Subject: New spindle motor for our catalogue

We sell spindle drives from a catalogue to builders of CNC lathes and machining centres. We need an AC spindle servo motor, flange-mounted with its shaft level, and expect to sell 3,000 a year. It is a mid-priced product: cost matters, but a spindle that stops costs our customers more.

It must give 18.5 kW continuously from 1,500 to 7,000 rpm in both directions, and 168 N m for a minute. Our amplifier feeds it with three phases at 200 V and 82 A continuous, and does the braking. It reads differential sine and cosine signals with one mark a turn, on a 5 V supply, and has an overheat input. For tool changes the shaft angle must be known within 0.5 degrees.

Some machines drive by belt, with up to 4,410 N of pull at the shaft's tip. At that pull and 1,500 rpm the bearings should last 15,000 hours. Balance should be G2.5 at top speed.

The mounting takes its pilot diameter and bolt circle from flange FF265 of IEC 60072: pilot 230 h7, 5 mm high, and four 15 mm holes on a 265 mm circle for M12. The shaft end is plain, 55 m6 by 110 mm. The supply conduit needs a 42.5 mm entry at the side.

Behind the flange there is 650 mm. Nothing may stand more than 225 mm above the shaft's axis or 180 mm to either side. The motor may weigh 150 kg and must lift on one hook.

It works in coolant mist and fine chips at up to 40 °C. Geared machines put oil against the flange; belt machines run dry there. There is no cooling water, and warm air must not blow toward the spindle. No finger may reach anything that turns inside.

**Design reasoning**

**What the duty asks**

1. **Torque sets the rotor.** 18,500 W / 157 rad/s is 118 N m at 1,500 rpm. A rotor 160 mm across and 210 mm long carries this at 118 / (2π × 0.08² × 0.21) = 14 kPa of shear at its rim, and 20 kPa at 168 N m. These are moderate values for forced air.

2. **The belt sets the front end.** The pull acts 140.5 mm ahead of the front bearing's middle, and the bearings stand 301.5 mm apart. The front one carries 4,410 × 442 / 301.5 = 6.5 kN, or about 6.7 kN with the rotor's weight. The rear one sees at most about 2.2 kN.

**A motor that keeps its power to 7,000 rpm**

3. **Squirrel cage, four poles.** A magnet rotor would be smaller. Over a speed range of 4.7 to 1, though, it needs current just to hold its field down, and its magnets must be held against the spin. A cage needs no such current, and closed slots hold its bars.

4. **Winding.** There are 36 slots, and each coil has 10 turns of ten 1.0 mm wires, in two parallel paths. Current density is 41 A / 7.85 mm² = 5.2 A/mm². The insulation is class H.

5. **Cage in A356.** It casts well but conducts only 39% as well as copper, so the 28 bars are deep (25 mm) and the end rings 14 mm thick. Slip is estimated at 3.2%, with about 620 W of rotor loss when hot.

6. **Shrink fit, no key.** The shaft is 0.08 mm larger than the core's bore. A core 50 K hotter than the shaft takes back 0.04 mm and the spin about 0.01 mm. The remaining 0.03 mm still holds some 6 kN m.

**Cooling without water**

7. **The sheets are the frame.** A cast jacket round the core would add a casting and a joint that heat must cross. Here the stator sheets form the outside, 260 mm across flats, with two air ducts in each corner. Three fins in each duct more than double its warm side.

8. **A fan with its own motor.** A fan on the shaft is weakest at 1,500 rpm, where torque is highest. One that took 56 W there would take 56 × (7,000 / 1,500)³ = 5.7 kW at top speed. A separate 56 W fan with a 190 mm wheel runs at 2,800 rpm throughout. It draws air in behind the flange and blows it out at the rear, away from the spindle.

**Bearings, shaft and seal**

9. **Front fixed, rear floating.** A 6312 is clamped in the front bracket by a screwed retainer. A 6210 slides in the rear bore against a wave spring of 420 N, which takes up the shaft's growth. With catalogue ratings near 82 and 35 kN, the front bearing lasts (82 / 6.7)³ million turns, about 20,000 hours at 1,500 rpm, and the rear one longer.

10. **Shaft in C45.** The highest nominal stress is in the circlip groove, 57 mm across: 4,410 N × 125 mm / 18,200 mm³ = 30 MPa. Even four times that at the groove's corner, 120 MPa, is under half of the 250 MPa or so that C45 endures in bending. The belt bows the shaft by about 0.01 mm between its bearings, against an air gap of 0.5 mm.

11. **Both brackets in cast iron.** An aluminium rear bracket would save weight. At 60 K its 90 mm bore would outgrow the bearing by 0.06 mm and let the ring creep.

12. **Seal.** The lip runs at 22 m/s on the 60 mm shaft, so it is FKM. Its spring faces the machine's oil and is taken out for a dry belt drive.

**One line through flange, stator and rear bearing**

13. **Ground end plates.** Welded sheets are not true enough to carry bearings. Steel plates are welded to both ends of the stack, and two dovetailed key bars tie them together. Their faces and 232 mm spigots are then ground on a mandrel in the bore.

14. **Four M10 tie bolts** run through the corners into the front bracket. At 40 N m each pulls about 20 kN. Friction at the joint then holds well over 1 kN m.

**Knowing the angle**

15. **A toothed ring on the shaft.** A packaged encoder brings its own bearings and coupling. A steel ring with 256 teeth and a magnetoresistive head 0.15 mm away have nothing to wear. A quarter of a signal period is 360 / 1,024 = 0.35 degrees before any finer division. A second track has one notch. A gasketed steel cover keeps the cooling air's dirt out.

**Wires and terminals**

16. **Terminal box on top.** Three 16 mm² leads rise through a silicone bush to M8 studs with long barriers between them. The fan has spring clamps, and the signals have a 12-pin connector that also carries the winding's thermistor. The earth passes through milled feet and serrated washers to the rear bracket.

17. **Fan cable.** It leaves the housing through a side grommet and enters the box's rear wall. A tie 145 to 155 mm from the fan stops against a grommet, so no slack can reach the wheel.

**Making 3,000 a year**

- Sheets: stamped, 420 of each kind per motor, or 1.26 million a year. That pays for progressive dies.
- Brackets: sand cast with cored air ways, then turned, milled and drilled.
- Cage: die cast into the stacked sheets.
- Shaft: turned, hardened under the seal's lip, ground between centres.
- Fan housing, terminal box and lid: die cast in A380, with draft and 2 to 3 mm walls.
- Fan cover, inlet cone, stud board and sensor holder: injection moulded. Steel sleeves take the screws' force where cover and cone are clamped.
- Bought: bearings, seal, fan, sensing element, connectors, eyebolt and fasteners.

**Putting it together**

1. Stack and weld the stator, grind its plates, then insulate, wind and varnish it.
2. Cast the cage, shrink the core on the shaft, grind its rim, and balance with M8 set screws in the end rings.
3. Slip on the retainer, then both bearings. Set the rotor in the front bracket and screw up the retainer.
4. Slide the stator over the rotor, add spring and rear bracket, and tighten the tie bolts crosswise.
5. Press in the seal. Fit the sensor ring, and set the head with a 0.15 mm shim.
6. Fit the fan housing, lead bush and terminal box, and connect the leads.
7. Fit the cone. Close the fan cover while drawing out its cable.
8. For service, unwire the fan, cut the tie in the box and undo four screws; the cover then comes off with the fan.

**Check against the brief**

- 18.5 kW continuous in both directions, 168 N m for a minute, 82 A, 40 °C: to be tested.
- 7,000 rpm: to be tested. The front bearing runs above the catalogue limit of a standard shielded 6312, so it has P5 precision, a polyamide cage and high-speed grease. Its maker must still confirm the speed for this version, or the bearing must change.
- 15,000 hours at 1,500 rpm: met for rating life, about 20,000 by calculation. The grease's life at the bearing's heat isn't shown and must be worked out before release. Full pull at 7,000 rpm would leave about 4,400.
- Angle within 0.5 degrees: 0.35 by tooth count; to be tested with the ring's run-out.
- Amplifier signals and overheat input: the three signal pairs and a thermistor are there, for inputs of 10 kΩ or more; to be tested with the amplifier.
- G2.5: about 60 g mm may remain in each plane; tested on every rotor.
- Flange: pilot 230 h7 by 5 mm, four 15 mm holes on 265 mm, met. The corners lie on 298 mm instead of the standard's 300, which our lathe can't swing. The air inlets leave 34 mm behind each seat: a nut starts on its stud, but a bolt can't be passed in. Machines thus need studs, which the buyer has yet to accept.
- Shaft end 55 m6 by 110 mm, and 42.5 mm entry (plus draft): met.
- Length 580 mm, height above the axis 201 mm, side reach about 155 mm at the fan cable: met (650, 225 and 180 allowed).
- Mass: about 125 kg of 150, met. The iron rear bracket costs about 9 kg over aluminium.
- One hook: met, with an eyebolt rated at 230 kg. It stands about 30 mm behind the mass centre, so the motor hangs about 10 degrees nose down.
- Mist, chips, oil, and the seal running dry at 22 m/s: to be tested.
- No water, warm air to the rear: met.
- Fingers: guard slots are 8 mm wide, against a 12 mm test finger, and the wheel turns 41 mm inside the guard's face. The front inlets lead only to the ducts. Met.
- Price: not costed.
- Other weak spots: the fan on its ribs should rock at about 125 Hz, only 7% above the spindle's 117. The cover's 2.4 mm ribs must be stiffened and the frequency recalculated; it then needs a vibration test. The cage's lower ring fills through the bars, where small voids may form; castings are to be sectioned.

design.py (build123d, millimetres) builds the pieces and their assembly, and ends with product, the parts list, where each made piece names the folder of its shop programs. Its other words: bodies: what moves as one, the first standing still; joins: how the copies of a body hold; joints: a tree, each at 0 in the pose drawn; cables: drawn only; order: each copy with the way it comes from, and how far; show: about six seconds of the product at work; stands: false if it is held, hung or bolted down; mounted: what a wall, door or bench holds; part_of: the larger machine; in_place: wound, tied or threaded where it sits; carries: the load of its use; yearly: how many are made in a year; spec: the ratings, loads, sizes and flows of such a product; drives: what moves each axis; tools: tool points with their payload; tolerances: datums, sizes and fits that matter, by piece. Part 1 of 3:

FILE: design.py
"""Flange-mounted AC spindle servo motor: 18.5 kW, four poles, 1500 to 7000 rpm, fan-cooled.

Pieces on the axis are built with z along it, rearward, y up and x toward the cable entry.
The terminal box and what it holds are built with x forward and z up.
"""

import math
from functools import cache

from build123d import *


# Frame
BODY = 260  # across flats
AXIS_HEIGHT = BODY / 2
BODY_FLAT = 152  # width of each flat
BODY_EDGE_R = 15
DRAFT = 1
EDGE_BREAK = 0.5  # on the cut edges that a hand meets
FRONT_LENGTH = 70
STATOR_LENGTH = 220
REAR_LENGTH = 95
HOUSING_LENGTH = 85
COVER_LENGTH = 110
STATOR_END = FRONT_LENGTH + STATOR_LENGTH
REAR_END = STATOR_END + REAR_LENGTH
HOUSING_END = REAR_END + HOUSING_LENGTH

# Mounting face: pilot and bolt circle of IEC 60072 flange FF265, for M12 studs and nuts
FLANGE_THICK = 20
FLANGE_CORNERS = 298  # 300 on the standard flange, which the lathe can't swing
PILOT_D = 230
PILOT_HIGH = 5
PILOT_INSIDE = 210
MOUNT_CIRCLE = 265
MOUNT_HOLE = 15
MOUNT_SEAT, MOUNT_SEAT_D, MOUNT_SEAT_CIRCLE = 18, 70, 309  # milled behind each hole for its washer
DISH_D, DISH_DEEP = 206, 2  # a pulley's hub runs clear of it, the seal and the screw heads

# Stator
END_PLATE = 5
STACK_LENGTH = STATOR_LENGTH - 2 * END_PLATE
STACK_START, STACK_END = FRONT_LENGTH + END_PLATE, STATOR_END - END_PLATE
SHEET = 0.5
SHEETS = round(STACK_LENGTH / SHEET)
ROTOR_D = 160
AIR_GAP = 0.5
STATOR_BORE = ROTOR_D + 2 * AIR_GAP
SLOTS = 36
SLOT_MOUTH = 3
SLOT_NECK_R, SLOT_TOP_R, SLOT_FLOOR_R = 81.5, 83, 103
SLOT_TOP, SLOT_FLOOR, SLOT_CORNER = 7, 10.4, 3
LINER, LINER_PROUD = 0.3, 4
DUCT_R = 122  # inner side of the eight air ducts
DUCT_WALL = 6
DUCT_FROM = 45  # from the middle of a flat
DUCT_RIB = 20  # between the two ducts of a corner
DUCT_CORNER = 4
DUCT_FINS, FIN_ROOT, FIN_TIP, FIN_HIGH = 3, 3.5, 2, 12
KEY_WIDTH, KEY_THICK, KEY_LAND, KEY_ANGLE, KEY_PLAY = 45, 6, 2.5, 60, 0.1  # dovetailed into the top and the bottom of the stack
TIE_CIRCLE = 262
TIE_HOLE = 11
SPIGOT_D, SPIGOT_BORE, SPIGOT_HIGH = 232, 220, 5  # H6/js6; spigots and faces are ground true to the bore after welding
ROOM_R = 113  # round the end turns
# Six groups of three coils in two planes; 10 turns of 10 x 1.0 mm a coil, two paths, star: 162 V at 1500 rpm
COIL_GROUPS = 6
TURN_FROM, TURN_TO = 16, 48  # end turns, from the stack's face
TURN_PLANES = ((96.5, 108), (84, 95.5))
TURN_NECK, TURN_WIDTH = 6, 11  # where a coil starts to lean toward its plane, and its width there
PAPER, PAPER_FROM, PAPER_TO = 0.4, 13, 50  # between the phases
LINK_RING = (98, 107, 51, 57)  # sleeved links, star point and the leads' joints: inner and outer radius, from and to
LINK = 3.5
THERMISTOR_D, THERMISTOR_LENGTH, THERMISTOR_Z = 4, 16, 22

# Rotor
BARS = 28  # straight, where such bars are often skewed by a slot
BAR_ROOT_R, BAR_TIP_R, BAR_ROOT, BAR_TIP = 54, 79, 3.2, 8  # with the rings, 620 W of loss when hot and 3.2% of slip
CAGE_RING_IN, CAGE_RING_OUT, CAGE_RING_THICK = 45, 79.5, 14
CAGE_LEAN = 0.5  # draft of a ring's rims
BALANCE_HOLES, BALANCE_R, BALANCE_THREAD, BALANCE_SCREW, BALANCE_PROUD = 14, 55, 7.5, 8, 2.5  # M8 in each ring; one set screw is 100 g mm
BALANCE_TAKEN = (0, 1)  # the holes that get a screw differ from rotor to rotor
CORE_BORE = 75

# Shaft; its end is IEC 60072 55 m6 x 110, plain, and lies under the protector
END_D, END_LENGTH, END_FILLET, SHAFT_LEAD = 55.02, 110, 1, 0.8
END_HOLES, END_HOLE_CIRCLE, END_THREAD = 3, 45, 10
SEAT_FIT = 0.01  # k5
CORE_FIT = 0.08  # 150 MPa in the core's bore
RING_FIT = 0.04
ABUTMENT_FRONT, ABUTMENT_REAR, COLLAR_D, COLLAR_FROM, NECK_D = 72, 58, 82, 65, 46
CLIP_GROOVE_D, CLIP_GROOVE, CLIP_THICK = 57, 2.15, 2  # DIN 471, 60 mm
CENTRE_D, CENTRE_DEEP = 8, 4

# Bearings and seal: bore, outside, width, inner ring's shoulder, outer ring's shoulder, edge radius
FRONT_BEARING = (60, 130, 31, 82, 108, 2.1)
REAR_BEARING = (50, 90, 20, 62.5, 78, 1.1)
FRONT_BEARING_Z = 15
FRONT_BEARING_END = FRONT_BEARING_Z + FRONT_BEARING[2]
REAR_BEARING_Z = STATOR_END + 32
SEAL_OD, SEAL_WIDTH, SEAL_LIP_D = 80, 8, 66  # greased, its spring toward the machine's oil; for a dry belt drive the spring is taken out
SEAL_SEAT = DISH_DEEP + SEAL_WIDTH
GREASE_ROOM_D, GREASE_ROOM_Z = 116, 12
RETAINER_OD, RETAINER_BORE, RETAINER_SPIGOT, RETAINER_THICK, RETAINER_CIRCLE = 160, 74, 1.3, 10, 145
RETAINER_RELIEF, RETAINER_SINK, RETAINER_SINK_D = 3, 10, 12
BONDED_SEAL = (6.7, 11, 1)
WAVE_OD, WAVE_ID, WAVE_THICK, WAVE_HIGH = 89, 79, 1, 4  # 6 free: 420 N of preload
REAR_BORE = REAR_BEARING[1] + 0.02  # js6, in which the outer ring slides

# Front bracket
FRONT_STOCK = 3
FRONT_PARTING = 5
FRONT_WALL = 14
FRONT_HUB_END = FRONT_BEARING_END + 1
WINDOW_END, WINDOW_R, WINDOW_LEDGE = 52, 118, 40  # air inlets, long enough to pass an M12 nut over its stud

# Rear bracket, inside
REAR_STOCK = 3
REAR_PARTING = 62
WEB_FROM, WEB_TO = 58, 66
REAR_HUB_D, REAR_HUB_FROM, REAR_HOLE_D = 110, 28, 56
REAR_BORE_END = REAR_BEARING_Z - STATOR_END + REAR_BEARING[2] + WAVE_HIGH
SENSOR_ROOM_R, SENSOR_RECESS_R = 98, 102.5
BOX_PAD_WIDTH, BOX_PAD_TOP = 84, 131
LEAD_SLOT, LEAD_SLOT_END, LEAD_SLOT_CORNER = 34, 55, 8  # open toward the stator, so that the bracket slides on past the leads
LEAD_REBATE = (3, 2)  # wide and deep, for the bush's flange
SIGNAL_HOLE_D, SIGNAL_HOLE_Z = 10, 84
BOX_SCREWS = [(x, z) for z in (30, 82) for x in (-30, 30)]
HOUSING_SCREWS = [(x, y) for x in (-118, 118) for y in (-30, 30)]

# Position sensor
TEETH, MODULE = 256, 0.4
RING_TIP_R = MODULE * (TEETH + 2) / 2
RING_BORE, RING_LENGTH, RING_FACE = 40, 10, 5
INDEX_R, INDEX_NOTCH, INDEX_DEEP, INDEX_FACE = 50.5, 2, 2, 3.5  # a plain track behind the teeth, with one notch a turn
SENSOR_SEAT = 68  # in the rear bracket
SENSOR_GAP = 0.15
ELEMENT = (11, 5, RING_LENGTH)
HOLDER_WIDTH, HOLDER_FROM, HOLDER_TO, HOLDER_THICK = 70, 58, 84, 3
RING_Z = STATOR_END + SENSOR_SEAT + HOLDER_THICK
SHAFT_TAIL = RING_Z + RING_LENGTH + 4
HOLDER_SCREWS = [(-28, 72), (28, 72)]
BOARD_WIDTH, BOARD_FROM, BOARD_TO, BOARD_THICK = 44, 52.5, 86.5, 1.6
BOARD_SEAT = HOLDER_THICK + ELEMENT[2]
BOARD_SCREWS = [(-17, 72), (17, 72)]
BOARD_HOLE = 3.2
SENSOR_COVER_D, SENSOR_COVER_THICK, SENSOR_COVER_CIRCLE, SENSOR_COVER_SCREWS = 224, 1.5, 214, 8

# Closed-cell foam gaskets, as cut and as squeezed; each cover seats on metal beside its gasket
GASKET, GASKET_GAP = 3, 2
BOX_FOOT, LID_FOOT, LID_GASKET_OVER = 12, 7, 0.8

# Fan housing and cover
WALL = 3
WELL_D, WELL_FLOOR, HOUSING_BOSS = 13, 3, 6
INLET_OPENING, INLET_FLANGE, INLET_CIRCLE, INLET_THROAT, INLET_HIGH, INLET_WALL = 150, 184, 170, 122, 12, 2.5
INLET_SCREWS = [(x * INLET_CIRCLE / 2, y * INLET_CIRCLE / 2) for x, y in ((1, 0), (0, 1), (-1, 0), (0, -1))]
COVER_CIRCLE = 274
COVER_BAND_D, COVER_BAND_END, COVER_D = 259, 42, 250
EAR_FROM, EAR_TO = 16, 34  # the slope behind each corner of the foot
EAR_WELL_D = 11
FOOT_CORNER = 3  # radius inside the foot, under its slope
FAN_PAD_D, FAN_PAD_SINK, FAN_PAD_HOLE, FAN_CIRCLE = 77, 18, 10, 58
FAN_SCREWS = [(x * FAN_CIRCLE / 2, y * FAN_CIRCLE / 2) for x, y in ((1, 0), (0, 1), (-1, 0), (0, -1))]
LIMITER = {4: (4.3, 6), 5: (5.3, 7)}  # steel sleeves that take the screws' force off the plastic
LIMITER_GRIP = 0.1  # over their knurl, which isn't drawn
GUARD_FROM, GUARD_RINGS, GUARD_SLOT, GUARD_BAR, GUARD_SPOKES, GUARD_SPOKE = 60, 5, 8, 3.5, 12, 6
RIB_THICK, RIB_DRAFT = 2.4, 0.5  # the fan rocks on the ribs at about 125 Hz, above its own 47 and the spindle's 117
RIB_STEPS = ((40, 9.5), (55, 17), (100, 43))  # from each radius on, how far a rib reaches ahead of the fan's seat; the first two have a ring
RIB_ROOT, RING_ROOT, GUARD_CORNER = 1, 2, 1.5  # radii at the roots of ribs and rings, and in the guard's corners
PAD_HUB_D = 20
FAN_SEAT = COVER_LENGTH - FAN_PAD_SINK - WALL
IMPELLER_D, IMPELLER_EYE, IMPELLER_BLADES = 190, 132, 7
GROMMET_HOLE, GROMMET_OD, GROMMET_LIP = 20, 27, 2
TIE_STRAP, TIE_HEAD = (3.6, 1.2), (6.4, 6.2, 4.6)
GROMMET_Y, GROMMET_Z = 56, 24
FAN_CABLE_D, FAN_CABLE_X = 6.5, 98
FAN_CABLE_ANGLE = math.degrees(math.atan2(GROMMET_Y, FAN_CABLE_X))
PLATE_LENGTH, PLATE_WIDTH, PLATE_Z, PLATE_UP = 36, 44, 57, 8

# Terminal box, from the stator's rear face and the box's seat
BOX_REAR, BOX_FRONT, BOX_WIDTH, BOX_HIGH, BOX_CORNER = -115, 34, 202, 60, 10
BOX_DRAFT = 1.5
BOX_STEP_X, BOX_STEP, PEDESTAL = -18, 10, 90  # beside its pedestal, the front part stands clear of the stator
SADDLE, SADDLE_DROP = 77, 18  # the rear part reaches down over the body's edges
ENTRY_D, ENTRY_X, ENTRY_Z, ENTRY_PAD_D = 42.5, -73, 20, 54
BOND_X, BOND_Z = -31, 12  # screw for the conduit's bonding strap
BOX_GROMMET_Y, BOX_GROMMET_Z = -70, 37
LID_INSET = 7
LID_SCREWS = [(x, y * (BOX_WIDTH / 2 - LID_INSET)) for x in (BOX_REAR + LID_INSET, BOX_FRONT - LID_INSET) for y in (-1, 1)]
LID_WALL, LID_SKIRT, LID_PLAY = 2.5, 6, 0.5
BOSS_TOP = 13
BOX_STOCK, SPOT_FACE_D = 0.5, 13  # feet, screw seats and earth bosses are milled bright
STUD_X, STUD_PITCH, STUD_SEAT = 14, 30, 21
STUD_BOARD = (24, 88, 12)
STUD_BOARD_WALL, STUD_BOARD_EAR, STUD_BOARD_SCREW_Y = 2.5, 3, 56
BARRIER_THICK, BARRIER_HIGH, BARRIER_REACH = 2.8, 18, 36  # they run past the lugs' barrels
SOCKET_AT, SOCKET_SCREW, SOCKET_HIGH = (-83, 58), 17, 24
FAN_BLOCK_AT, FAN_BLOCK_SCREW = (-101, 0), 21
EARTH_AT, FAN_EARTH_AT, EARTH_TOP = (-38, -60), (-101, -48), 24
LUG_LENGTH, LUG_THICK, LUG_BARREL = 32, 2, 9
LEAD_D, LEAD_PITCH, LEAD_Z, PROBE_LEAD_D, PROBE_LEAD_Z = 7.5, 9.5, 47.5, 2, 39
BUSH_COLLAR, BUSH_COLLAR_Z = (20, 32, 5), 44  # length, width and corner radius
BUSH_DEEP, BUSH_RIM, BUSH_FLOOR, BUSH_SQUEEZE = 14, 3, 4, 0.3
BUSH_WALL, BUSH_LENGTH, BUSH_FLANGE, BUSH_GRIP = 2, 20, 3, 1.025

# On the stator's outside
EYE_Z, EYE_BOSS_D, EYE_BOSS_HIGH = 220, 26, 21  # the ring turns, and takes a hook, clear of the box
SIDE_STUD_Z, SIDE_STUD_Y = 272, -17

# Shaft protector, which comes off before use: diameter and length of its collar, waist and bumper
PROTECTOR = ((80, 47), (63, 42), (76, 28))
PROTECTOR_PLAY, PROTECTOR_GRIP, PROTECTOR_BAND, VENT_D = 0.5, 0.8, 12, 3  # only the band grips, with about 40 N
PIP_D, PIP_LENGTH = 8, 14

# Threads and standard parts
PITCH = {3: 0.5, 4: 0.7, 5: 0.8, 6: 1, 8: 1.25, 10: 1.5}
CLEAR = {3: 3.4, 4: 4.5, 5: 5.5, 6: 6.6, 8: 9}
THREAD_DEEP = {3: 7, 4: 10, 5: 11, 6: 13, 8: 15}
CAP_HEAD = {4: (7, 3), 5: (8.5, 4), 6: (10, 5), 8: (13, 6), 10: (16, 8)}
PAN_HEAD = {2.9: (5.5, 2.4), 3: (5.6, 2.4), 4: (8, 3.1), 5: (9.5, 3.7)}
WASHER = {4: (4.3, 9, 0.8), 5: (5.3, 10, 1), 8: (8.4, 16, 1.6), 10: (10.5, 20, 2)}
LOCK_WASHER = {4: (4.1, 7.6, 0.9), 8: (8.1, 14.8, 2)}
TOOTHED_WASHER = {4: (4.3, 8, 0.5), 6: (6.4, 11, 0.7)}
NUT_FLATS, NUT_HIGH, THIN_NUT = 13, 6.8, 4

UP = (Align.CENTER, Align.CENTER, Align.MIN)
DOWN = (Align.CENTER, Align.CENTER, Align.MAX)
SLOPE = math.tan(math.radians(DRAFT))
BOX_SLOPE = math.tan(math.radians(BOX_DRAFT))
DIAGONAL = (BODY + BODY_FLAT) / 2 / math.sqrt(2)  # from the axis to a chamfer


def polar(radius, degrees):
    return radius * math.cos(math.radians(degrees)), radius * math.sin(math.radians(degrees))


def corners(circle):
    """Four places on a bolt circle, on the diagonals."""
    return [polar(circle / 2, 45 + 90 * k) for k in range(4)]


def sensor_cover_screws():
    return [polar(SENSOR_COVER_CIRCLE / 2, 360 * (k + 0.5) / SENSOR_COVER_SCREWS) for k in range(SENSOR_COVER_SCREWS)]


def profile(points):
    """A flat outline through points (x, y) or (x, y, corner radius)."""
    with BuildSketch() as sketch:
        Polygon(*[p[:2] for p in points], align=None)
        for x, y, *radius in points:
            if radius:
                fillet(sketch.vertices().sort_by_distance((x, y, 0))[0], radius[0])
    return sketch.sketch


def section(points):
    """Half of a round piece, through points (r, z) or (r, z, corner radius)."""
    return Plane.XZ * profile(points)


def body_points(inset=0):
    a, b, r = BODY / 2 - inset, BODY_FLAT / 2 - inset * math.tan(math.pi / 8), BODY_EDGE_R - inset
    return [(a, b, r), (b, a, r), (-b, a, r), (-a, b, r), (-a, -b, r), (-b, -a, r), (b, -a, r), (a, -b, r)]


def duct_points():
    """The outlines of the eight air ducts."""
    b, a = body_points(DUCT_WALL)[1][:2]
    rib, along = DUCT_RIB / math.sqrt(2), math.sqrt(2 * DUCT_R**2 - DUCT_RIB**2 / 2)
    one = [(DUCT_FROM, math.sqrt(DUCT_R**2 - DUCT_FROM**2)), ((along - rib) / 2, (along + rib) / 2), ((a + b - rib) / 2, (a + b + rib) / 2), (b, a), (DUCT_FROM, a)]
    pair = [one, [(y, x) for x, y in reversed(one)]]
    return [[(x * c - y * s, x * s + y * c, DUCT_CORNER) for x, y in duct] for c, s in ((1, 0), (0, 1), (-1, 0), (0, -1)) for duct in pair]


def finned(duct):
    """A duct's outline with the fins that stand on its inner side."""
    k = min(range(len(duct)), key=lambda k: math.hypot(*duct[k - 1][:2]) + math.hypot(*duct[k][:2]))
    start, side = Vector(duct[k - 1][:2]), Vector(duct[k][:2]) - Vector(duct[k - 1][:2])
    along, out = side.normalized(), side.normalized().rotate(Axis.Z, 90)
    fin = [(-FIN_ROOT / 2, 0), (-FIN_TIP / 2, FIN_HIGH), (FIN_TIP / 2, FIN_HIGH), (FIN_ROOT / 2, 0)]
    fins = [start + side * (n + 1) / (DUCT_FINS + 1) + along * u + out * v for n in range(DUCT_FINS) for u, v in fin]
    return [*duct[:k], *[(p.X, p.Y) for p in fins], *duct[k:]]


def key_points(play=0):
    """A key bar's dovetail under y = 0, or with play its notch."""
    bevel, foot = KEY_THICK - KEY_LAND, KEY_WIDTH / 2 + play
    half = [(foot - bevel / math.tan(math.radians(KEY_ANGLE)), 0), (foot, -bevel), (foot, -KEY_THICK)]
    return half + [(-x, y) for x, y in reversed(half)]


def stator_points():
    """The body's outline, notched for the two key bars."""
    body, notch = body_points(), [(x, y + BODY / 2) for x, y in key_points(KEY_PLAY)]
    return [*body[:2], *notch, *body[2:6], *[(-x, -y) for x, y in notch], *body[6:]]


def slot_points(inset=0):
    """A stator slot along x, behind its mouth."""
    top, floor = SLOT_TOP / 2 - inset, SLOT_FLOOR / 2 - inset
    half = [(SLOT_NECK_R + inset, SLOT_MOUTH / 2), (SLOT_TOP_R + inset, top), (SLOT_FLOOR_R - inset, floor, SLOT_CORNER - inset)]
    return [(x, -y, *r) for x, y, *r in half] + half[::-1]


def open_slot_points():
    return [(STATOR_BORE / 2 - 1, -SLOT_MOUTH / 2), *slot_points(), (STATOR_BORE / 2 - 1, SLOT_MOUTH / 2)]


def bar_points():
    half = [(BAR_ROOT_R, BAR_ROOT / 2, 1.5), (BAR_TIP_R, BAR_TIP / 2, 3)]
    return [(x, -y, r) for x, y, r in half] + half[::-1]


def tapped_hole(d, deep=None):
    """A blind tapped hole, down from the current places."""
    deep = deep or THREAD_DEEP[d]
    Cylinder(d / 2, deep, align=DOWN, mode=Mode.SUBTRACT)
    Cylinder((d - PITCH[d]) / 2, deep + 3 * PITCH[d], align=DOWN, mode=Mode.SUBTRACT)


def cored_hole(d, deep, draft=5):
    """A cast hole of diameter d, which widens up from the current places."""
    Cone(d / 2, d / 2 + deep * math.tan(math.radians(draft)), deep, align=UP, mode=Mode.SUBTRACT)


def boss(d, high, draft=2):
    """A drafted boss of diameter d at its top, up from the current places."""
    Cone(d / 2 + high * math.tan(math.radians(draft)), d / 2, high, align=UP)


# ---------------------------------------------------------------- stator


def make_stator_sheet():
    with BuildPart() as sheet:
        with BuildSketch():
            add(profile(stator_points()))
            Circle(STATOR_BORE / 2, mode=Mode.SUBTRACT)
            with PolarLocations(0, SLOTS, 180 / SLOTS):
                add(profile(open_slot_points()), mode=Mode.SUBTRACT)
            add([profile(finned(duct)) for duct in duct_points()], mode=Mode.SUBTRACT)
            with Locations(*corners(TIE_CIRCLE)):
                Circle(TIE_HOLE / 2, mode=Mode.SUBTRACT)
        extrude(amount=SHEET)
    return sheet.part


def make_spigot_ring():
    """The stack's end plate, with the spigot and the face on which a bracket seats."""
    with BuildPart() as ring:
        with BuildSketch():
            add(profile(body_points()))
            add([profile(duct) for duct in duct_points()], mode=Mode.SUBTRACT)
            with Locations(*corners(TIE_CIRCLE)):
                Circle(TIE_HOLE / 2, mode=Mode.SUBTRACT)
        extrude(amount=END_PLATE)
        chamfer(ring.faces().sort_by(Axis.Z)[-1].outer_wire().edges(), EDGE_BREAK)
        Cylinder(SPIGOT_D / 2, END_PLATE + SPIGOT_HIGH, align=UP)
        chamfer(ring.edges().sort_by(Axis.Z)[-1], 0.5)
        Cylinder(SPIGOT_BORE / 2, END_PLATE + SPIGOT_HIGH, align=UP, mode=Mode.SUBTRACT)
    return ring.part


def make_key_bar():
    """Lines up the sheets and ties the end plates together; the upper one carries the lifting boss."""
    with BuildPart() as bar:
        extrude(profile(key_points()), STACK_LENGTH, dir=(0, 0, 1))
    return bar.part


def make_slot_insulation():
    """The liners and wedges of all slots, which stand proud of both ends of the stack."""
    with BuildPart() as liners:
        with BuildSketch(Plane.XY.offset(-LINER_PROUD)):
            with PolarLocations(0, SLOTS, 180 / SLOTS):
                add(profile(slot_points(0.02)))
        extrude(amount=STACK_LENGTH + 2 * LINER_PROUD)
        with BuildSketch(Plane.XY.offset(-LINER), Plane.XY.offset(STACK_LENGTH)):  # their cuffs, drawn as two rings
            Circle(SLOT_FLOOR_R + 2)
            Circle(STATOR_BORE / 2 + 0.5, mode=Mode.SUBTRACT)
        extrude(amount=LINER)
        with BuildSketch(Plane.XY.offset(-LINER_PROUD)):
            with PolarLocations(0, SLOTS, 180 / SLOTS):
                add(profile(slot_points(LINER)))
        extrude(amount=STACK_LENGTH + 2 * LINER_PROUD, mode=Mode.SUBTRACT)
    return liners.part


def make_phase_insulation():
    """The papers at one end: a band between the two planes of end turns, and a flap between neighbours in a plane."""
    inside = TURN_PLANES[1][1]
    with BuildPart() as papers:
        with BuildSketch(Plane.XY.offset(PAPER_FROM)):
            Circle(inside + PAPER)
            Circle(inside, mode=Mode.SUBTRACT)
            for plane, (a, b) in enumerate(((inside + PAPER / 2, TURN_PLANES[0][1] + 1), (TURN_PLANES[1][0] - 1, inside + PAPER / 2))):
                with PolarLocations((a + b) / 2, COIL_GROUPS // 2, plane * 360 / COIL_GROUPS):
                    Rectangle(b - a, PAPER)
        extrude(amount=PAPER_TO - PAPER_FROM)
    return papers.part


def coil_side(inner, outer):
    """The conductors of one slot along x, which lean toward their end turns at both ends."""
    top, floor, neck = SLOT_TOP / 2 - 2 * LINER, SLOT_FLOOR / 2 - SLOT_CORNER / 2, STACK_LENGTH + TURN_NECK
    with BuildPart() as side:
        with BuildSketch(Plane.XY.offset(neck)):
            Polygon((SLOT_TOP_R + 1, -top), (SLOT_FLOOR_R - 1, -floor), (SLOT_FLOOR_R - 1, floor), (SLOT_TOP_R + 1, top), align=None)
        with BuildSketch(Plane.XY.offset(STACK_LENGTH + PAPER_FROM - 1)):
            with Locations(((inner + outer) / 2, 0)):
                Rectangle(outer - inner - 2, TURN_WIDTH)
        loft(ruled=True)
        extrude(side.faces().sort_by(Axis.Z)[-1], TURN_FROM - PAPER_FROM + 6)
        mirror(about=Plane.XY.offset(STACK_LENGTH / 2))
        extrude(Pos(0, 0, -TURN_NECK) * profile(slot_points(LINER + 0.02)), neck + TURN_NECK, dir=(0, 0, 1))
    return side.part


def make_stator_winding():
    """Each group's end turns span twelve slots, in the outer and the inner plane by turns."""
    step, pitch = 360 / COIL_GROUPS, 360 / SLOTS
    ring_in, ring_out, ring_from, ring_to = LINK_RING
    a, b, crown = STACK_LENGTH + ring_from, STACK_LENGTH + ring_to, STACK_LENGTH + TURN_TO
    with BuildPart() as winding:
        revolve(section([(ring_in, a, 1), (ring_out, a, 1), (ring_out, b, 1), (ring_in, b, 1)]), Axis.Z)
        for plane, (inner, outer) in enumerate(TURN_PLANES):
            with BuildPart(mode=Mode.PRIVATE) as group:
                with PolarLocations(0, 3, pitch / 2, 3 * pitch), PolarLocations(0, 2, 0, 18 * pitch):
                    add(coil_side(inner, outer))
                for z in (-TURN_TO, STACK_LENGTH + TURN_FROM):
                    top = z + TURN_TO - TURN_FROM
                    revolve(section([(inner, z, 3), (outer, z, 3), (outer, top, 3), (inner, top, 3)]).rotate(Axis.Z, 1), Axis.Z, 2 * step - 2)
                r, reach, low, high = (inner + outer - LINK) / 2, ring_out - 2, (a + b - LINK) / 2, (a + b + LINK) / 2
                link = [(r, crown - 3), (r + LINK, crown - 3), (r + LINK, low), (reach, low), (reach, high), (r, high)]
                extrude(section(link).rotate(Axis.Z, step), LINK, both=True)
            with PolarLocations(0, COIL_GROUPS // 2, plane * step):
                add(group.part)
    return winding.part


def make_thermistor():
    with BuildPart() as probe:
        Cylinder(THERMISTOR_D / 2, THERMISTOR_LENGTH)
        fillet(probe.edges().filter_by(GeomType.CIRCLE), 1)
    return probe.part


def make_lifting_boss():
    with BuildPart() as lug:
        Cylinder(EYE_BOSS_D / 2, EYE_BOSS_HIGH, align=UP)
        chamfer(lug.edges().filter_by(GeomType.CIRCLE).sort_by(Axis.Z)[-1], 0.5)
        Cylinder(10 / 2, EYE_BOSS_HIGH, align=UP, mode=Mode.SUBTRACT)  # M10
    return lug.part


# ---------------------------------------------------------------- rotor


def make_rotor_sheet():
    with BuildPart() as sheet:
        with BuildSketch():
            Circle(ROTOR_D / 2)
            Circle(CORE_BORE / 2, mode=Mode.SUBTRACT)
            with PolarLocations(0, BARS):
                add(profile(bar_points()), mode=Mode.SUBTRACT)
        extrude(amount=SHEET)
    return sheet.part


@cache
def rotor_cage_casting():
    """Bars and both end rings, cast in one into the stacked rotor sheets."""
    end = STACK_LENGTH + CAGE_RING_THICK
    with BuildPart() as cage:
        revolve(section([(CAGE_RING_IN, STACK_LENGTH), (CAGE_RING_OUT, STACK_LENGTH), (CAGE_RING_OUT - CAGE_LEAN, end, 1), (CAGE_RING_IN + CAGE_LEAN, end, 1)]), Axis.Z)
        mirror(about=Plane.XY.offset(STACK_LENGTH / 2))
        with BuildSketch():
            with PolarLocations(0, BARS):
                add(profile(bar_points()))
        extrude(amount=STACK_LENGTH)
    return cage.part


def balance_holes(taken=range(BALANCE_HOLES)):
    """The mouths of the tapped holes in both rings, between the bars; z points out of the ring."""
    rings = (Pos(0, 0, STACK_LENGTH + CAGE_RING_THICK), Location((0, 0, -CAGE_RING_THICK), (0, 180, 0)))
    return [ring * Pos(*polar(BALANCE_R, 180 / BARS + 360 * k / BALANCE_HOLES)) for ring in rings for k in taken]


def make_rotor_cage():
    with BuildPart() as cage:
        add(rotor_cage_casting())
        with Locations(*balance_holes()):
            tapped_hole(8, BALANCE_THREAD)
    return cage.part


def shaft_steps():
    """Diameter, start and end of each step, from the tip."""
    rear_seat_end = REAR_BEARING_Z + REAR_BEARING[2] + 1
    return [
        (END_D, -END_LENGTH, 0),
        (FRONT_BEARING[0] + SEAT_FIT, 0, FRONT_BEARING_END),
        (ABUTMENT_FRONT, FRONT_BEARING_END, COLLAR_FROM),
        (COLLAR_D, COLLAR_FROM, STACK_START),
        (CORE_BORE + CORE_FIT, STACK_START, STACK_END + 3),
        (ABUTMENT_REAR, STACK_END + 3, REAR_BEARING_Z),
        (REAR_BEARING[0] + SEAT_FIT, REAR_BEARING_Z, rear_seat_end),
        (NECK_D, rear_seat_end, RING_Z),
        (RING_BORE + RING_FIT, RING_Z, SHAFT_TAIL),
    ]


def shaft_outline(stock=None):
    """Each step has a lead-in toward the end from which its mate comes; stock lists what is left on each for grinding."""
    points = []
    for k, (d, start, end) in enumerate(shaft_steps()):
        more = stock[k] if stock else 0
        r, lead = d / 2 + more, SHAFT_LEAD + more
        points += [(r - lead, start), (r, start + lead), (r, end)] if start < STACK_START else [(r, start), (r, end - lead), (r - lead, end)]
    return points


def make_shaft():
    outline = shaft_outline()
    outline[2] = (*outline[2], END_FILLET)
    with BuildPart() as shaft:
        revolve(section([(0, CENTRE_DEEP - END_LENGTH), (CENTRE_D / 2, -END_LENGTH), *outline, (CENTRE_D / 2, SHAFT_TAIL), (0, SHAFT_TAIL - CENTRE_DEEP)]), Axis.Z)
        with BuildSketch(Plane.XY.offset(FRONT_BEARING_Z)):
            Circle(ABUTMENT_FRONT / 2)
            Circle(CLIP_GROOVE_D / 2, mode=Mode.SUBTRACT)
        extrude(amount=-CLIP_GROOVE, mode=Mode.SUBTRACT)
        with Locations(Location((0, 0, -END_LENGTH), (180, 0, 0))), PolarLocations(END_HOLE_CIRCLE / 2, END_HOLES):
            Cylinder(5 / 2, END_THREAD, align=DOWN, mode=Mode.SUBTRACT)  # M5
            Cylinder((5 - PITCH[5]) / 2, END_THREAD + 3 * PITCH[5], align=DOWN, mode=Mode.SUBTRACT)
    return shaft.part


def make_sensor_ring():
    root_r, pitch_r = RING_TIP_R - 2.25 * MODULE, TEETH * MODULE / 2
    flank = math.tan(math.radians(20))
    half = [(r, math.degrees((math.pi * MODULE / 4 + (pitch_r - r) * flank) / pitch_r)) for r in (root_r, RING_TIP_R)]
    tooth = [(r, -a) for r, a in half] + half[::-1]
    with BuildPart() as ring:
        with BuildSketch():
            Polygon(*[polar(r, a + 360 * k / TEETH) for k in range(TEETH) for r, a in tooth], align=None)
        extrude(amount=RING_FACE)
        Cylinder(INDEX_R, RING_LENGTH, align=UP)
        with BuildSketch(Plane.XY.offset(RING_LENGTH)):
            with Locations((0, INDEX_R)):
                SlotOverall(2 * INDEX_DEEP, INDEX_NOTCH, rotation=90)
        extrude(amount=-INDEX_FACE, mode=Mode.SUBTRACT)
        revolve(section([(0, 0), (RING_BORE / 2 + 0.5, 0), (RING_BORE / 2, 0.5), (RING_BORE / 2, RING_LENGTH), (0, RING_LENGTH)]), Axis.Z, mode=Mode.SUBTRACT)
    return ring.part


def make_shaft_protector():
    """Pushed on the shaft end for transport."""
    (collar, a), (waist, b), (bumper, c) = PROTECTOR
    bore, band, floor, tip = (END_D + PROTECTOR_PLAY) / 2, (END_D - PROTECTOR_GRIP) / 2, END_LENGTH - 1, a + b + c
    with BuildPart() as cap:
        revolve(section([
            (bore, 1), (bore + 1, 0), (collar / 2, 0, 1), (collar / 2, a - 3, 2), (waist / 2, a + 3, 2), (waist / 2, a + b - 2, 2),
            (bumper / 2, a + b + 1, 2), (bumper / 2, tip, 6), (PIP_D / 2, tip, 2), (PIP_D / 2, tip + PIP_LENGTH, 2), (VENT_D / 2, tip + PIP_LENGTH),
            (VENT_D / 2, floor), (band, floor, 1), (band, floor - PROTECTOR_BAND), (bore, floor - PROTECTOR_BAND - 2)]), Axis.Z)
        with Locations((collar / 2, 0, 0), (-collar / 2, 0, 0)):
            Cylinder(2, a + 3, align=UP, mode=Mode.SUBTRACT)  # finger grooves
    return cap.part


# ---------------------------------------------------------------- brackets


@cache
def front_window():
    """One corner's air inlet behind the flange."""
    with BuildPart() as window:
        with BuildSketch(Plane.XY.offset(FLANGE_THICK)):
            with Locations((WINDOW_LEDGE, WINDOW_LEDGE)):
                Rectangle(BODY / 2, BODY / 2, align=Align.MIN)
            Circle(WINDOW_R, mode=Mode.SUBTRACT)
        extrude(amount=WINDOW_END - FLANGE_THICK)
        fillet(window.edges().filter_by(Axis.Z).sort_by_distance((0, 0, 0))[:2], 5)
        fillet(window.faces().sort_by(Axis.Z)[0].edges(), 2)
    return window.part


def flange_outline():
    """The flange at the mould's parting."""
    with BuildSketch() as flange:
        Rectangle(BODY, BODY)
        Circle(FLANGE_CORNERS / 2, mode=Mode.INTERSECT)
        fillet(flange.vertices(), 6)
    return flange.sketch


@cache
def front_bracket_pattern():
    """The casting with its stock, before the air ways are cored."""
    s, rear, hub_end = FRONT_STOCK, FRONT_LENGTH + FRONT_STOCK, FRONT_HUB_END + FRONT_STOCK
    hub_r, bore_r = RETAINER_OD / 2, FRONT_BEARING[1] / 2 - s
    flange = Pos(0, 0, FRONT_PARTING) * flange_outline()
    with BuildPart() as casting:
        extrude(flange, FLANGE_THICK - FRONT_PARTING, taper=DRAFT)
        extrude(flange, FRONT_PARTING + s, dir=(0, 0, -1), taper=DRAFT)
        extrude(Pos(0, 0, FLANGE_THICK) * profile(body_points(0.5)), rear - FLANGE_THICK, taper=DRAFT)
        revolve(section([(0, -s), (PILOT_D / 2 + s + 0.5, -s), (PILOT_D / 2 + s, -s - PILOT_HIGH), (0, -s - PILOT_HIGH)]), Axis.Z)
        # the dish inside the pilot, the cored bore, and the room for the end turns
        revolve(section([
            (0, -s - PILOT_HIGH), (PILOT_INSIDE / 2 + 1, -s - PILOT_HIGH), (PILOT_INSIDE / 2 - 2, 0, 4), (SEAL_LIP_D / 2 - s + 0.3, 0), (SEAL_LIP_D / 2 - s, FRONT_PARTING),
            (SEAL_LIP_D / 2 - s + 0.5, FRONT_BEARING_Z + s), (bore_r - 1, FRONT_BEARING_Z + s, 3), (bore_r, hub_end), (hub_r, hub_end),
            (hub_r + 1.2, FRONT_WALL, 5), (ROOM_R - 1.7, FRONT_WALL, 5), (ROOM_R, rear), (0, rear)]), Axis.Z, mode=Mode.SUBTRACT)
    return casting.part


@cache
def front_bracket_casting():
    with BuildPart() as casting:
        add(front_bracket_pattern())
        with PolarLocations(0, 4):
            add(front_window(), mode=Mode.SUBTRACT)
        for duct in duct_points():
            extrude(Pos(0, 0, WINDOW_END) * profile(duct), FRONT_LENGTH, dir=(0, 0, 1), mode=Mode.SUBTRACT)
    return casting.part


def front_bore_outline():
    """The stepped bore from the hub's face to the lip behind the seal."""
    bore = FRONT_BEARING[1] / 2
    return [(bore + 1, FRONT_HUB_END), (bore, FRONT_HUB_END - 1), (bore, FRONT_BEARING_Z), (GREASE_ROOM_D / 2, FRONT_BEARING_Z), (GREASE_ROOM_D / 2, GREASE_ROOM_Z),
            (SEAL_LIP_D / 2, GREASE_ROOM_Z), (SEAL_LIP_D / 2, SEAL_SEAT - 1)]


def seal_bore_outline():
    """The dish inside the pilot, and the seal's bore in its floor."""
    mouth, dish = PILOT_INSIDE / 2 + EDGE_BREAK, DISH_D / 2
    return [(mouth, -PILOT_HIGH), (dish, mouth - dish - PILOT_HIGH), (dish, DISH_DEEP), (SEAL_OD / 2 + 0.4, DISH_DEEP), (SEAL_OD / 2, DISH_DEEP + 1), (SEAL_OD / 2, SEAL_SEAT)]


def nut_seat():
    """What is milled away behind a mounting hole; the edge of its step is broken."""
    r, top = MOUNT_SEAT_D / 2, FLANGE_THICK + 4
    with BuildPart() as seat:
        revolve(section([(0, MOUNT_SEAT), (r, MOUNT_SEAT), (r, FLANGE_THICK - EDGE_BREAK), (r + EDGE_BREAK, FLANGE_THICK), (r + EDGE_BREAK, top), (0, top)]), Axis.Z)
    return seat.part


def make_front_bracket():
    spigot, pilot, seat = SPIGOT_D / 2, PILOT_D / 2, FRONT_LENGTH - SPIGOT_HIGH - 1
    with BuildPart() as bracket:
        add(front_bracket_casting())
        # turned: flange face, pilot, dish and seal's bore; then the stator's seat, the hub's face and the bearing's bore
        revolve(section([(0, -PILOT_HIGH), *seal_bore_outline(), (0, SEAL_SEAT)]), Axis.Z, mode=Mode.SUBTRACT)
        revolve(section([(BODY, 0), (pilot, 0), (pilot, 1 - PILOT_HIGH), (pilot - 1, -PILOT_HIGH), (0, -PILOT_HIGH), (0, -20), (BODY, -20)]), Axis.Z, mode=Mode.SUBTRACT)
        revolve(section([(BODY, FRONT_LENGTH), (spigot + 0.5, FRONT_LENGTH), (spigot, FRONT_LENGTH - 0.5), (spigot, seat), (ROOM_R - 10, seat), (ROOM_R - 10, FRONT_HUB_END),
                         *front_bore_outline(), (0, SEAL_SEAT - 1), (0, 90), (BODY, 90)]), Axis.Z, mode=Mode.SUBTRACT)
        with Locations(*corners(MOUNT_CIRCLE)):
            Cylinder(MOUNT_HOLE / 2, FLANGE_THICK + 3, align=UP, mode=Mode.SUBTRACT)
        with PolarLocations(MOUNT_SEAT_CIRCLE / 2, 4, 45):
            add(nut_seat(), mode=Mode.SUBTRACT)
        # broken edges: the rims and holes of the flange's face and of the nuts' seats
        for z, step in ((0, pilot), (MOUNT_SEAT, MOUNT_SEAT_D / 2)):
            level = bracket.faces().filter_by(Axis.Z).filter_by_position(Axis.Z, z - 0.1, z + 0.1)
            chamfer([edge for edge in level.edges() if edge.geom_type != GeomType.CIRCLE or abs(edge.radius - step) > 0.1], EDGE_BREAK)
        with Locations((0, 0, FRONT_LENGTH)), Locations(*corners(TIE_CIRCLE)):
            Cylinder(10 / 2, FRONT_LENGTH - WINDOW_END + 1, align=DOWN, mode=Mode.SUBTRACT)  # M10
        with Locations(*corners(RETAINER_CIRCLE)):
            Cylinder(CLEAR[6] / 2, FRONT_HUB_END, align=UP, mode=Mode.SUBTRACT)
            Cylinder(RETAINER_SINK_D / 2, RETAINER_SINK, align=UP, mode=Mode.SUBTRACT)
            with Locations((0, 0, DISH_DEEP)):
                Cone(RETAINER_SINK_D / 2 + EDGE_BREAK, RETAINER_SINK_D / 2, EDGE_BREAK, align=UP, mode=Mode.SUBTRACT)
    return bracket.part


def make_bearing_retainer():
    """Its spigot enters the bearing's bore and clamps the outer ring."""
    spigot, land, bore, rim = FRONT_BEARING[1] / 2 - 0.05, GREASE_ROOM_D / 2, RETAINER_BORE / 2, RETAINER_OD / 2
    with BuildPart() as retainer:
        revolve(section([(land, 0), (spigot - 0.3, 0), (spigot, 0.3), (spigot, RETAINER_SPIGOT), (rim - 0.5, RETAINER_SPIGOT), (rim, RETAINER_SPIGOT + 0.5), (rim, RETAINER_THICK),
                         (bore, RETAINER_THICK), (bore, RETAINER_RELIEF), (land, RETAINER_RELIEF)]), Axis.Z)
        with Locations(*corners(RETAINER_CIRCLE)):
            Cylinder(6 / 2, RETAINER_THICK, align=UP, mode=Mode.SUBTRACT)  # M6
    return retainer.part


@cache
def rear_bracket_pattern():
    """The casting with its stock, before the ducts are cored."""
    s, front, rear = REAR_STOCK, -REAR_STOCK, REAR_LENGTH + REAR_STOCK
    hub_r, bore_r, hole_r = REAR_HUB_D / 2, REAR_BEARING[1] / 2 - s, REAR_HOLE_D / 2
    with BuildPart() as casting:
        with BuildSketch(Plane.XY.offset(REAR_PARTING), mode=Mode.PRIVATE) as outline:
            add(profile(body_points()))
        with BuildSketch(Plane.XY.offset(REAR_PARTING), mode=Mode.PRIVATE) as pad:
            with Locations((0, BOX_PAD_TOP + s)):
                RectangleRounded(BOX_PAD_WIDTH + 2, 16, 2, align=(Align.CENTER, Align.MAX))
        for sketch in (outline.sketch, pad.sketch):
            extrude(sketch, REAR_PARTING - front, dir=(0, 0, -1), taper=DRAFT)
            extrude(sketch, rear - REAR_PARTING, taper=DRAFT)
        # the room for the end turns, the hub's cored bore, and the sensor's room
        revolve(section([
            (0, front), (ROOM_R + 0.5, front), (ROOM_R - 1.6, WEB_FROM, 4), (hub_r + 1.2, WEB_FROM, 4), (hub_r, REAR_HUB_FROM - s), (bore_r, REAR_HUB_FROM - s),
            (bore_r - 1, REAR_BORE_END - s, 3), (hole_r + 0.3, REAR_BORE_END - s), (hole_r, REAR_PARTING), (hole_r + 0.3, WEB_TO),
            (SENSOR_ROOM_R - 1.2, WEB_TO, 4), (SENSOR_ROOM_R, rear), (0, rear)]), Axis.Z, mode=Mode.SUBTRACT)
        with BuildSketch(Plane.XY.offset(WEB_TO)):
            with Locations((0, HOLDER_SCREWS[0][1])):
                RectangleRounded(HOLDER_WIDTH + 2, 22, 6)
        extrude(amount=SENSOR_SEAT + 2 - WEB_TO, taper=5)
    return casting.part


@cache
def rear_bracket_casting():
    with BuildPart() as casting:
        add(rear_bracket_pattern())
        for duct in duct_points():
            extrude(Pos(0, 0, -REAR_STOCK) * profile(duct), REAR_LENGTH + 2 * REAR_STOCK, dir=(0, 0, 1), mode=Mode.SUBTRACT)
    return casting.part


def lead_slot_points(grow=0, past=0):
    """The slot for the winding's leads, as the terminal box sees it from above."""
    end, half, r = -LEAD_SLOT_END - grow, LEAD_SLOT / 2 + grow, LEAD_SLOT_CORNER + grow
    return [(past, half), (end, half, r), (end, -half, r), (past, -half)]


def rear_bore_outline():
    return [(REAR_BORE / 2 + 1, REAR_HUB_FROM), (REAR_BORE / 2, REAR_HUB_FROM + 1), (REAR_BORE / 2, REAR_BORE_END)]


def make_rear_bracket():
    spigot, seat = SPIGOT_D / 2, SPIGOT_HIGH + 1
    with BuildPart() as bracket:
        add(rear_bracket_casting())
        # turned: the stator's seat and the bearing's bore in one holding, and the rear face
        revolve(section([(BODY, 0), (spigot + 0.5, 0), (spigot, 0.5), (spigot, seat), (ROOM_R - 10, seat), (ROOM_R - 10, REAR_HUB_FROM),
                         *rear_bore_outline(), (0, REAR_BORE_END), (0, -10), (BODY, -10)]), Axis.Z, mode=Mode.SUBTRACT)
        with Locations((0, 0, REAR_LENGTH)):
            Cylinder(BODY, 10, align=UP, mode=Mode.SUBTRACT)
            Cylinder(SENSOR_RECESS_R, GASKET_GAP, align=DOWN, mode=Mode.SUBTRACT)
            with Locations(*corners(TIE_CIRCLE)):
                Cylinder(TIE_HOLE / 2, REAR_LENGTH, align=DOWN, mode=Mode.SUBTRACT)
            with Locations(*HOUSING_SCREWS):
                tapped_hole(5)
            with Locations(*sensor_cover_screws()):
                tapped_hole(4)
        # the sensor's pad is turned, the box's pad milled
        with Locations((0, 0, SENSOR_SEAT)):
            Cylinder(SENSOR_ROOM_R - 5, 5, align=UP, mode=Mode.SUBTRACT)
            with Locations(*HOLDER_SCREWS):
                Cylinder(4 / 2, SENSOR_SEAT - WEB_FROM + 1, align=DOWN, mode=Mode.SUBTRACT)  # M4
        with Locations(Location((0, BOX_PAD_TOP, 0), (-90, 0, 0))):
            Box(BODY, BODY, 10, align=UP, mode=Mode.SUBTRACT)
            with Locations((0, -SIGNAL_HOLE_Z)):
                Cylinder(SIGNAL_HOLE_D / 2, 35, align=DOWN, mode=Mode.SUBTRACT)
            with Locations(*[(x, -z) for x, z in BOX_SCREWS]):
                tapped_hole(6)
        pad = Plane(origin=(0, BOX_PAD_TOP, 0), x_dir=(0, 0, -1), z_dir=(0, 1, 0))
        for grow, deep in ((0, BOX_PAD_TOP - ROOM_R + 5), LEAD_REBATE):
            extrude(pad * profile(lead_slot_points(grow, 1)), deep, dir=(0, -1, 0), mode=Mode.SUBTRACT)
    return bracket.part


def make_lead_bush():
    """Fills the rear bracket's slot, shut in by the stator and the box, and holds each lead in a hole of its own; z = 0 is the box's pad."""
    length, width, corner = BUSH_COLLAR
    with BuildPart() as bush:
        extrude(profile(lead_slot_points(BUSH_SQUEEZE, BUSH_SQUEEZE)), BUSH_DEEP, dir=(0, 0, -1))
        extrude(profile(lead_slot_points(LEAD_REBATE[0] - 0.1, BUSH_SQUEEZE)), LEAD_REBATE[1], dir=(0, 0, -1))
        with BuildSketch():
            with Locations((-BUSH_COLLAR_Z, 0)):
                RectangleRounded(length, width, corner)
        extrude(amount=GASKET_GAP + WALL)
        extrude(Pos(0, 0, -BUSH_FLOOR) * profile(lead_slot_points(-BUSH_RIM, -BUSH_RIM)), BUSH_DEEP, dir=(0, 0, -1), mode=Mode.SUBTRACT)
        with Locations((-LEAD_Z, 0)), GridLocations(0, LEAD_PITCH, 1, 3):
            Cylinder(LEAD_D / 2, 2 * BUSH_DEEP, mode=Mode.SUBTRACT)
        with Locations((-PROBE_LEAD_Z, 0)):
            Cylinder(PROBE_LEAD_D / 2, 2 * BUSH_DEEP, mode=Mode.SUBTRACT)
    return bush.part


# ---------------------------------------------------------------- sensor


def make_sensor_holder():
    width, depth, _ = ELEMENT
    back = RING_TIP_R + SENSOR_GAP + depth
    with BuildPart() as holder:
        with BuildSketch():
            with Locations((0, HOLDER_FROM)):
                RectangleRounded(HOLDER_WIDTH, HOLDER_TO - HOLDER_FROM, 4, align=(Align.CENTER, Align.MIN))
        extrude(amount=HOLDER_THICK, taper=DRAFT)
        # the nose, with a pocket for the sensing element
        with BuildSketch():
            with Locations((0, BOARD_FROM)):
                RectangleRounded(width + 5, back + 2.5 - BOARD_FROM, 1, align=(Align.CENTER, Align.MIN))
        extrude(amount=BOARD_SEAT, taper=DRAFT)
        with BuildSketch(Plane.XY.offset(BOARD_SEAT)):
            with Locations((0, back + 0.2)):
                Rectangle(width + 0.4, 2 * depth, align=(Align.CENTER, Align.MAX))
        extrude(amount=HOLDER_THICK - BOARD_SEAT, taper=DRAFT, mode=Mode.SUBTRACT)
        with Locations(*BOARD_SCREWS):
            boss(6.2, BOARD_SEAT, 1)
            Cone(1.15, 1.25, BOARD_SEAT, align=UP, mode=Mode.SUBTRACT)
        # slots, by which the gap is set
        with BuildSketch():
            with Locations(*HOLDER_SCREWS):
                SlotOverall(CLEAR[4] + 1, CLEAR[4], rotation=90)
        extrude(amount=HOLDER_THICK, mode=Mode.SUBTRACT)
    return holder.part


def make_sensor_board():
    with BuildPart() as board:
        with BuildSketch():
            with Locations((0, BOARD_FROM)):
                Rectangle(BOARD_WIDTH, BOARD_TO - BOARD_FROM, align=(Align.CENTER, Align.MIN))
            with Locations(*BOARD_SCREWS):
                Circle(BOARD_HOLE / 2, mode=Mode.SUBTRACT)
        extrude(amount=BOARD_THICK)
    return board.part


def make_sensing_element():
    with BuildPart() as element:
        Box(*ELEMENT, align=(Align.CENTER, Align.MIN, Align.MIN))
        with Locations((0, 0, ELEMENT[2])):  # the step that reads the index track
            Box(ELEMENT[0] / 2, RING_TIP_R - INDEX_R, INDEX_FACE, align=(Align.CENTER, Align.MAX, Align.MAX))
    return element.part


def make_sensor_cover():
    with BuildPart() as cover:
        Cylinder(SENSOR_COVER_D / 2, SENSOR_COVER_THICK, align=UP)
        with Locations(*sensor_cover_screws()):
            Cylinder(CLEAR[4] / 2, SENSOR_COVER_THICK, align=UP, mode=Mode.SUBTRACT)
    return cover.part


def make_sensor_gasket():
    with BuildPart() as gasket:
        Cylinder(SENSOR_RECESS_R, GASKET, align=UP)
        Cylinder(SENSOR_ROOM_R, GASKET, align=UP, mode=Mode.SUBTRACT)
    return gasket.part

# ---------------------------------------------------------------- cooling


@cache
def housing_room():
    """The hollow of the fan housing, round its screw wells and bosses."""
    floor = HOUSING_LENGTH - WALL
    with BuildPart() as room:
        extrude(profile(body_points(WALL)), floor, taper=DRAFT)
        fillet(room.faces().sort_by(Axis.Z)[-1].edges(), 2)
        for x, y in HOUSING_SCREWS:
            with BuildSketch(Plane.XY.offset(floor)):
                with Locations((x + math.copysign(10, x), y)):
                    SlotCenterToCenter(20, WELL_D + 2 * WALL + 2 * floor * SLOPE - 1)
            extrude(amount=-floor, taper=DRAFT, mode=Mode.SUBTRACT)
        with BuildSketch(Plane.XY.offset(floor)):
            with PolarLocations(COVER_CIRCLE / 2 + 4, 4, 45):
                SlotCenterToCenter(8, 11)
            with PolarLocations(INLET_CIRCLE / 2, 4):
                Circle(4.5)
        extrude(amount=-HOUSING_BOSS, taper=3, mode=Mode.SUBTRACT)
    return room.part


@cache
def fan_housing_casting():
    lip = BODY / 2 - WALL - 0.3
    with BuildPart() as housing:
        extrude(profile(body_points()), HOUSING_LENGTH, taper=DRAFT)
        add(housing_room(), mode=Mode.SUBTRACT)
        with Locations(*HOUSING_SCREWS):
            cored_hole(CLEAR[5], WELL_FLOOR)
            with Locations((0, 0, WELL_FLOOR)):
                cored_hole(WELL_D - 1, HOUSING_LENGTH - WELL_FLOOR, 1.1)
        with Locations((0, 0, HOUSING_LENGTH - WALL)):
            cored_hole(INLET_OPENING, WALL)
            with Locations((FAN_CABLE_X, GROMMET_Y)):
                cored_hole(GROMMET_HOLE, WALL)
        with Locations((0, 0, HOUSING_LENGTH - WALL - HOUSING_BOSS)), Locations(*corners(COVER_CIRCLE)):
            cored_hole(2.7, WALL + HOUSING_BOSS, 3)
        # four lips that centre the cover
        with BuildSketch(Plane.XY.offset(HOUSING_LENGTH)):
            with PolarLocations(lip, 4):
                Rectangle(WALL, 36, align=(Align.MAX, Align.CENTER))
        extrude(amount=2.5, taper=6)
    return housing.part


def make_fan_housing():
    with BuildPart() as housing:
        add(fan_housing_casting())
        with Locations((0, 0, HOUSING_LENGTH)):
            with Locations(*corners(COVER_CIRCLE)):
                Cylinder(5 / 2, WALL + HOUSING_BOSS, align=DOWN, mode=Mode.SUBTRACT)  # M5
            with Locations(*INLET_SCREWS):
                Cylinder(4 / 2, WALL + HOUSING_BOSS, align=DOWN, mode=Mode.SUBTRACT)  # M4
        with Locations(Location((BODY / 2, GROMMET_Y, GROMMET_Z), (0, 90, 0))):
            Cylinder(GROMMET_HOLE / 2, 6, align=DOWN, mode=Mode.SUBTRACT)
    return housing.part


def make_inlet_cone():
    """A bell mouth that leads the air into the impeller's eye."""
    r, w, bell = INLET_THROAT / 2, INLET_WALL, 10
    with BuildPart() as cone:
        revolve(section([(INLET_FLANGE / 2, 0), (INLET_FLANGE / 2 - 0.1, w), (r + w + 0.7, w, bell - w), (r + w, INLET_HIGH), (r, INLET_HIGH), (r + 0.8, 0, bell)]), Axis.Z)
        with PolarLocations(INLET_CIRCLE / 2, 4):
            Cylinder((LIMITER[4][1] - LIMITER_GRIP) / 2, w, align=UP, mode=Mode.SUBTRACT)
    return cone.part


@cache
def cover_body(inset):
    """The cover's outside, or with an inset the room in it: a stepped drum on a foot of the body's section."""
    band, drum, end = COVER_BAND_D / 2 - inset, COVER_D / 2 - inset, COVER_LENGTH - inset
    step, pad, pad_z = COVER_BAND_END - inset / 2, FAN_PAD_D / 2 + inset, COVER_LENGTH - FAN_PAD_SINK - inset
    with BuildPart() as body:
        extrude(profile(body_points(inset)), EAR_TO, taper=DRAFT)
        revolve(section([(0, 0), (DIAGONAL + 10, 0), (DIAGONAL + 10, EAR_FROM - 5 - inset * 1.3), (COVER_D / 2, EAR_TO + 3 - inset * 1.3), (0, EAR_TO + 3)]), Axis.Z, mode=Mode.INTERSECT)
        if inset:
            fillet([edge for edge in body.edges() if 0 < round(edge.bounding_box().min.Z) and edge.bounding_box().max.Z < EAR_TO - 1], FOOT_CORNER)
        revolve(section([(0, 0), (band, 0), (band - step * SLOPE, step, 3), (drum, step + 3, 3), (drum - (end - step) * SLOPE * 1.2, end, 5 - inset),
                         (pad + 1, end, 4 - inset), (pad, pad_z, WALL / 2), (0, pad_z)]), Axis.Z)
    return body.part


def cover_rib():
    """A rib under a spoke: it steps round the fan's flange and wheel, and runs down the wall."""
    (hub, a), (can, b), (wheel, c) = [(r, FAN_SEAT - reach) for r, reach in RIB_STEPS]
    wall, top = COVER_D / 2, COVER_LENGTH - WALL
    with BuildPart() as rib:
        with BuildSketch(Plane.XY.offset(top)):
            Rectangle(wall + 5, RIB_THICK, align=(Align.MIN, Align.CENTER))
        extrude(amount=c - top)
        draft(rib.faces().filter_by(Axis.Y), -Plane.XY.offset(top), RIB_DRAFT)
        extrude(section([(hub, top), (hub, a), (can - 6, a), (can - 2, b), (wheel, b), (wall - 6, c), (wall, c), (wall, top)]), RIB_THICK, both=True, mode=Mode.INTERSECT)
    return rib.part


def cover_rings():
    """The section of the two rings; the inner one carries on the wall of the sunk pad."""
    (hub, a), (can, b), _ = [(r, FAN_SEAT - reach) for r, reach in RIB_STEPS]
    top, pad, root, tip = COVER_LENGTH - WALL, FAN_PAD_D / 2 + WALL + 1, RIB_THICK / 2, 0.9
    return section([(hub - 4, FAN_SEAT + 1), (hub - 4, FAN_SEAT), (hub - root, FAN_SEAT, RIB_ROOT), (hub - tip, a), (hub + root, a), (pad, top, RING_ROOT),
                    (can - root, top, RING_ROOT), (can - tip, b), (can + tip, b), (can + root, top, RING_ROOT), (can + 4, top), (can + 4, top + 1),
                    (hub, top + 1), (hub, FAN_SEAT + 1)])


def rib_flanks(part):
    """The flat, upright faces in the cover's drum."""
    return part.faces().filter_by(GeomType.PLANE).filter_by(lambda face: face.center().Z > COVER_BAND_END and abs(face.normal_at().Z) < SLOPE)


@cache
def cover_room():
    """The hollow of the cover, round its four screw wells and the ribs that carry the fan."""
    with BuildPart() as room:
        add(cover_body(WALL))
        with BuildSketch(Plane.XY.offset(EAR_TO)):
            with PolarLocations(COVER_CIRCLE / 2 + 5, 4, 45):
                SlotCenterToCenter(10, EAR_WELL_D + 6)
        extrude(amount=-EAR_TO, taper=DRAFT, mode=Mode.SUBTRACT)
        fillet(room.edges(Select.NEW).filter_by_position(Axis.Z, 1, EAR_TO), WALL / 2)
        with BuildPart(mode=Mode.SUBTRACT):
            revolve(cover_rings(), Axis.Z)
            with BuildSketch(Plane.XY.offset(FAN_SEAT - 2)):  # the way for the fan's cable
                Rectangle(COVER_D / 2, FAN_CABLE_D + 1, FAN_CABLE_ANGLE, align=(Align.MIN, Align.CENTER))
            extrude(amount=-COVER_LENGTH / 4, taper=-3, mode=Mode.SUBTRACT)
        with PolarLocations(0, GUARD_SPOKES, 180 / GUARD_SPOKES):
            add(cover_rib(), mode=Mode.SUBTRACT)
        fillet(rib_flanks(room).edges().filter_by(lambda edge: not edge.is_interior), RIB_ROOT)
    return room.part
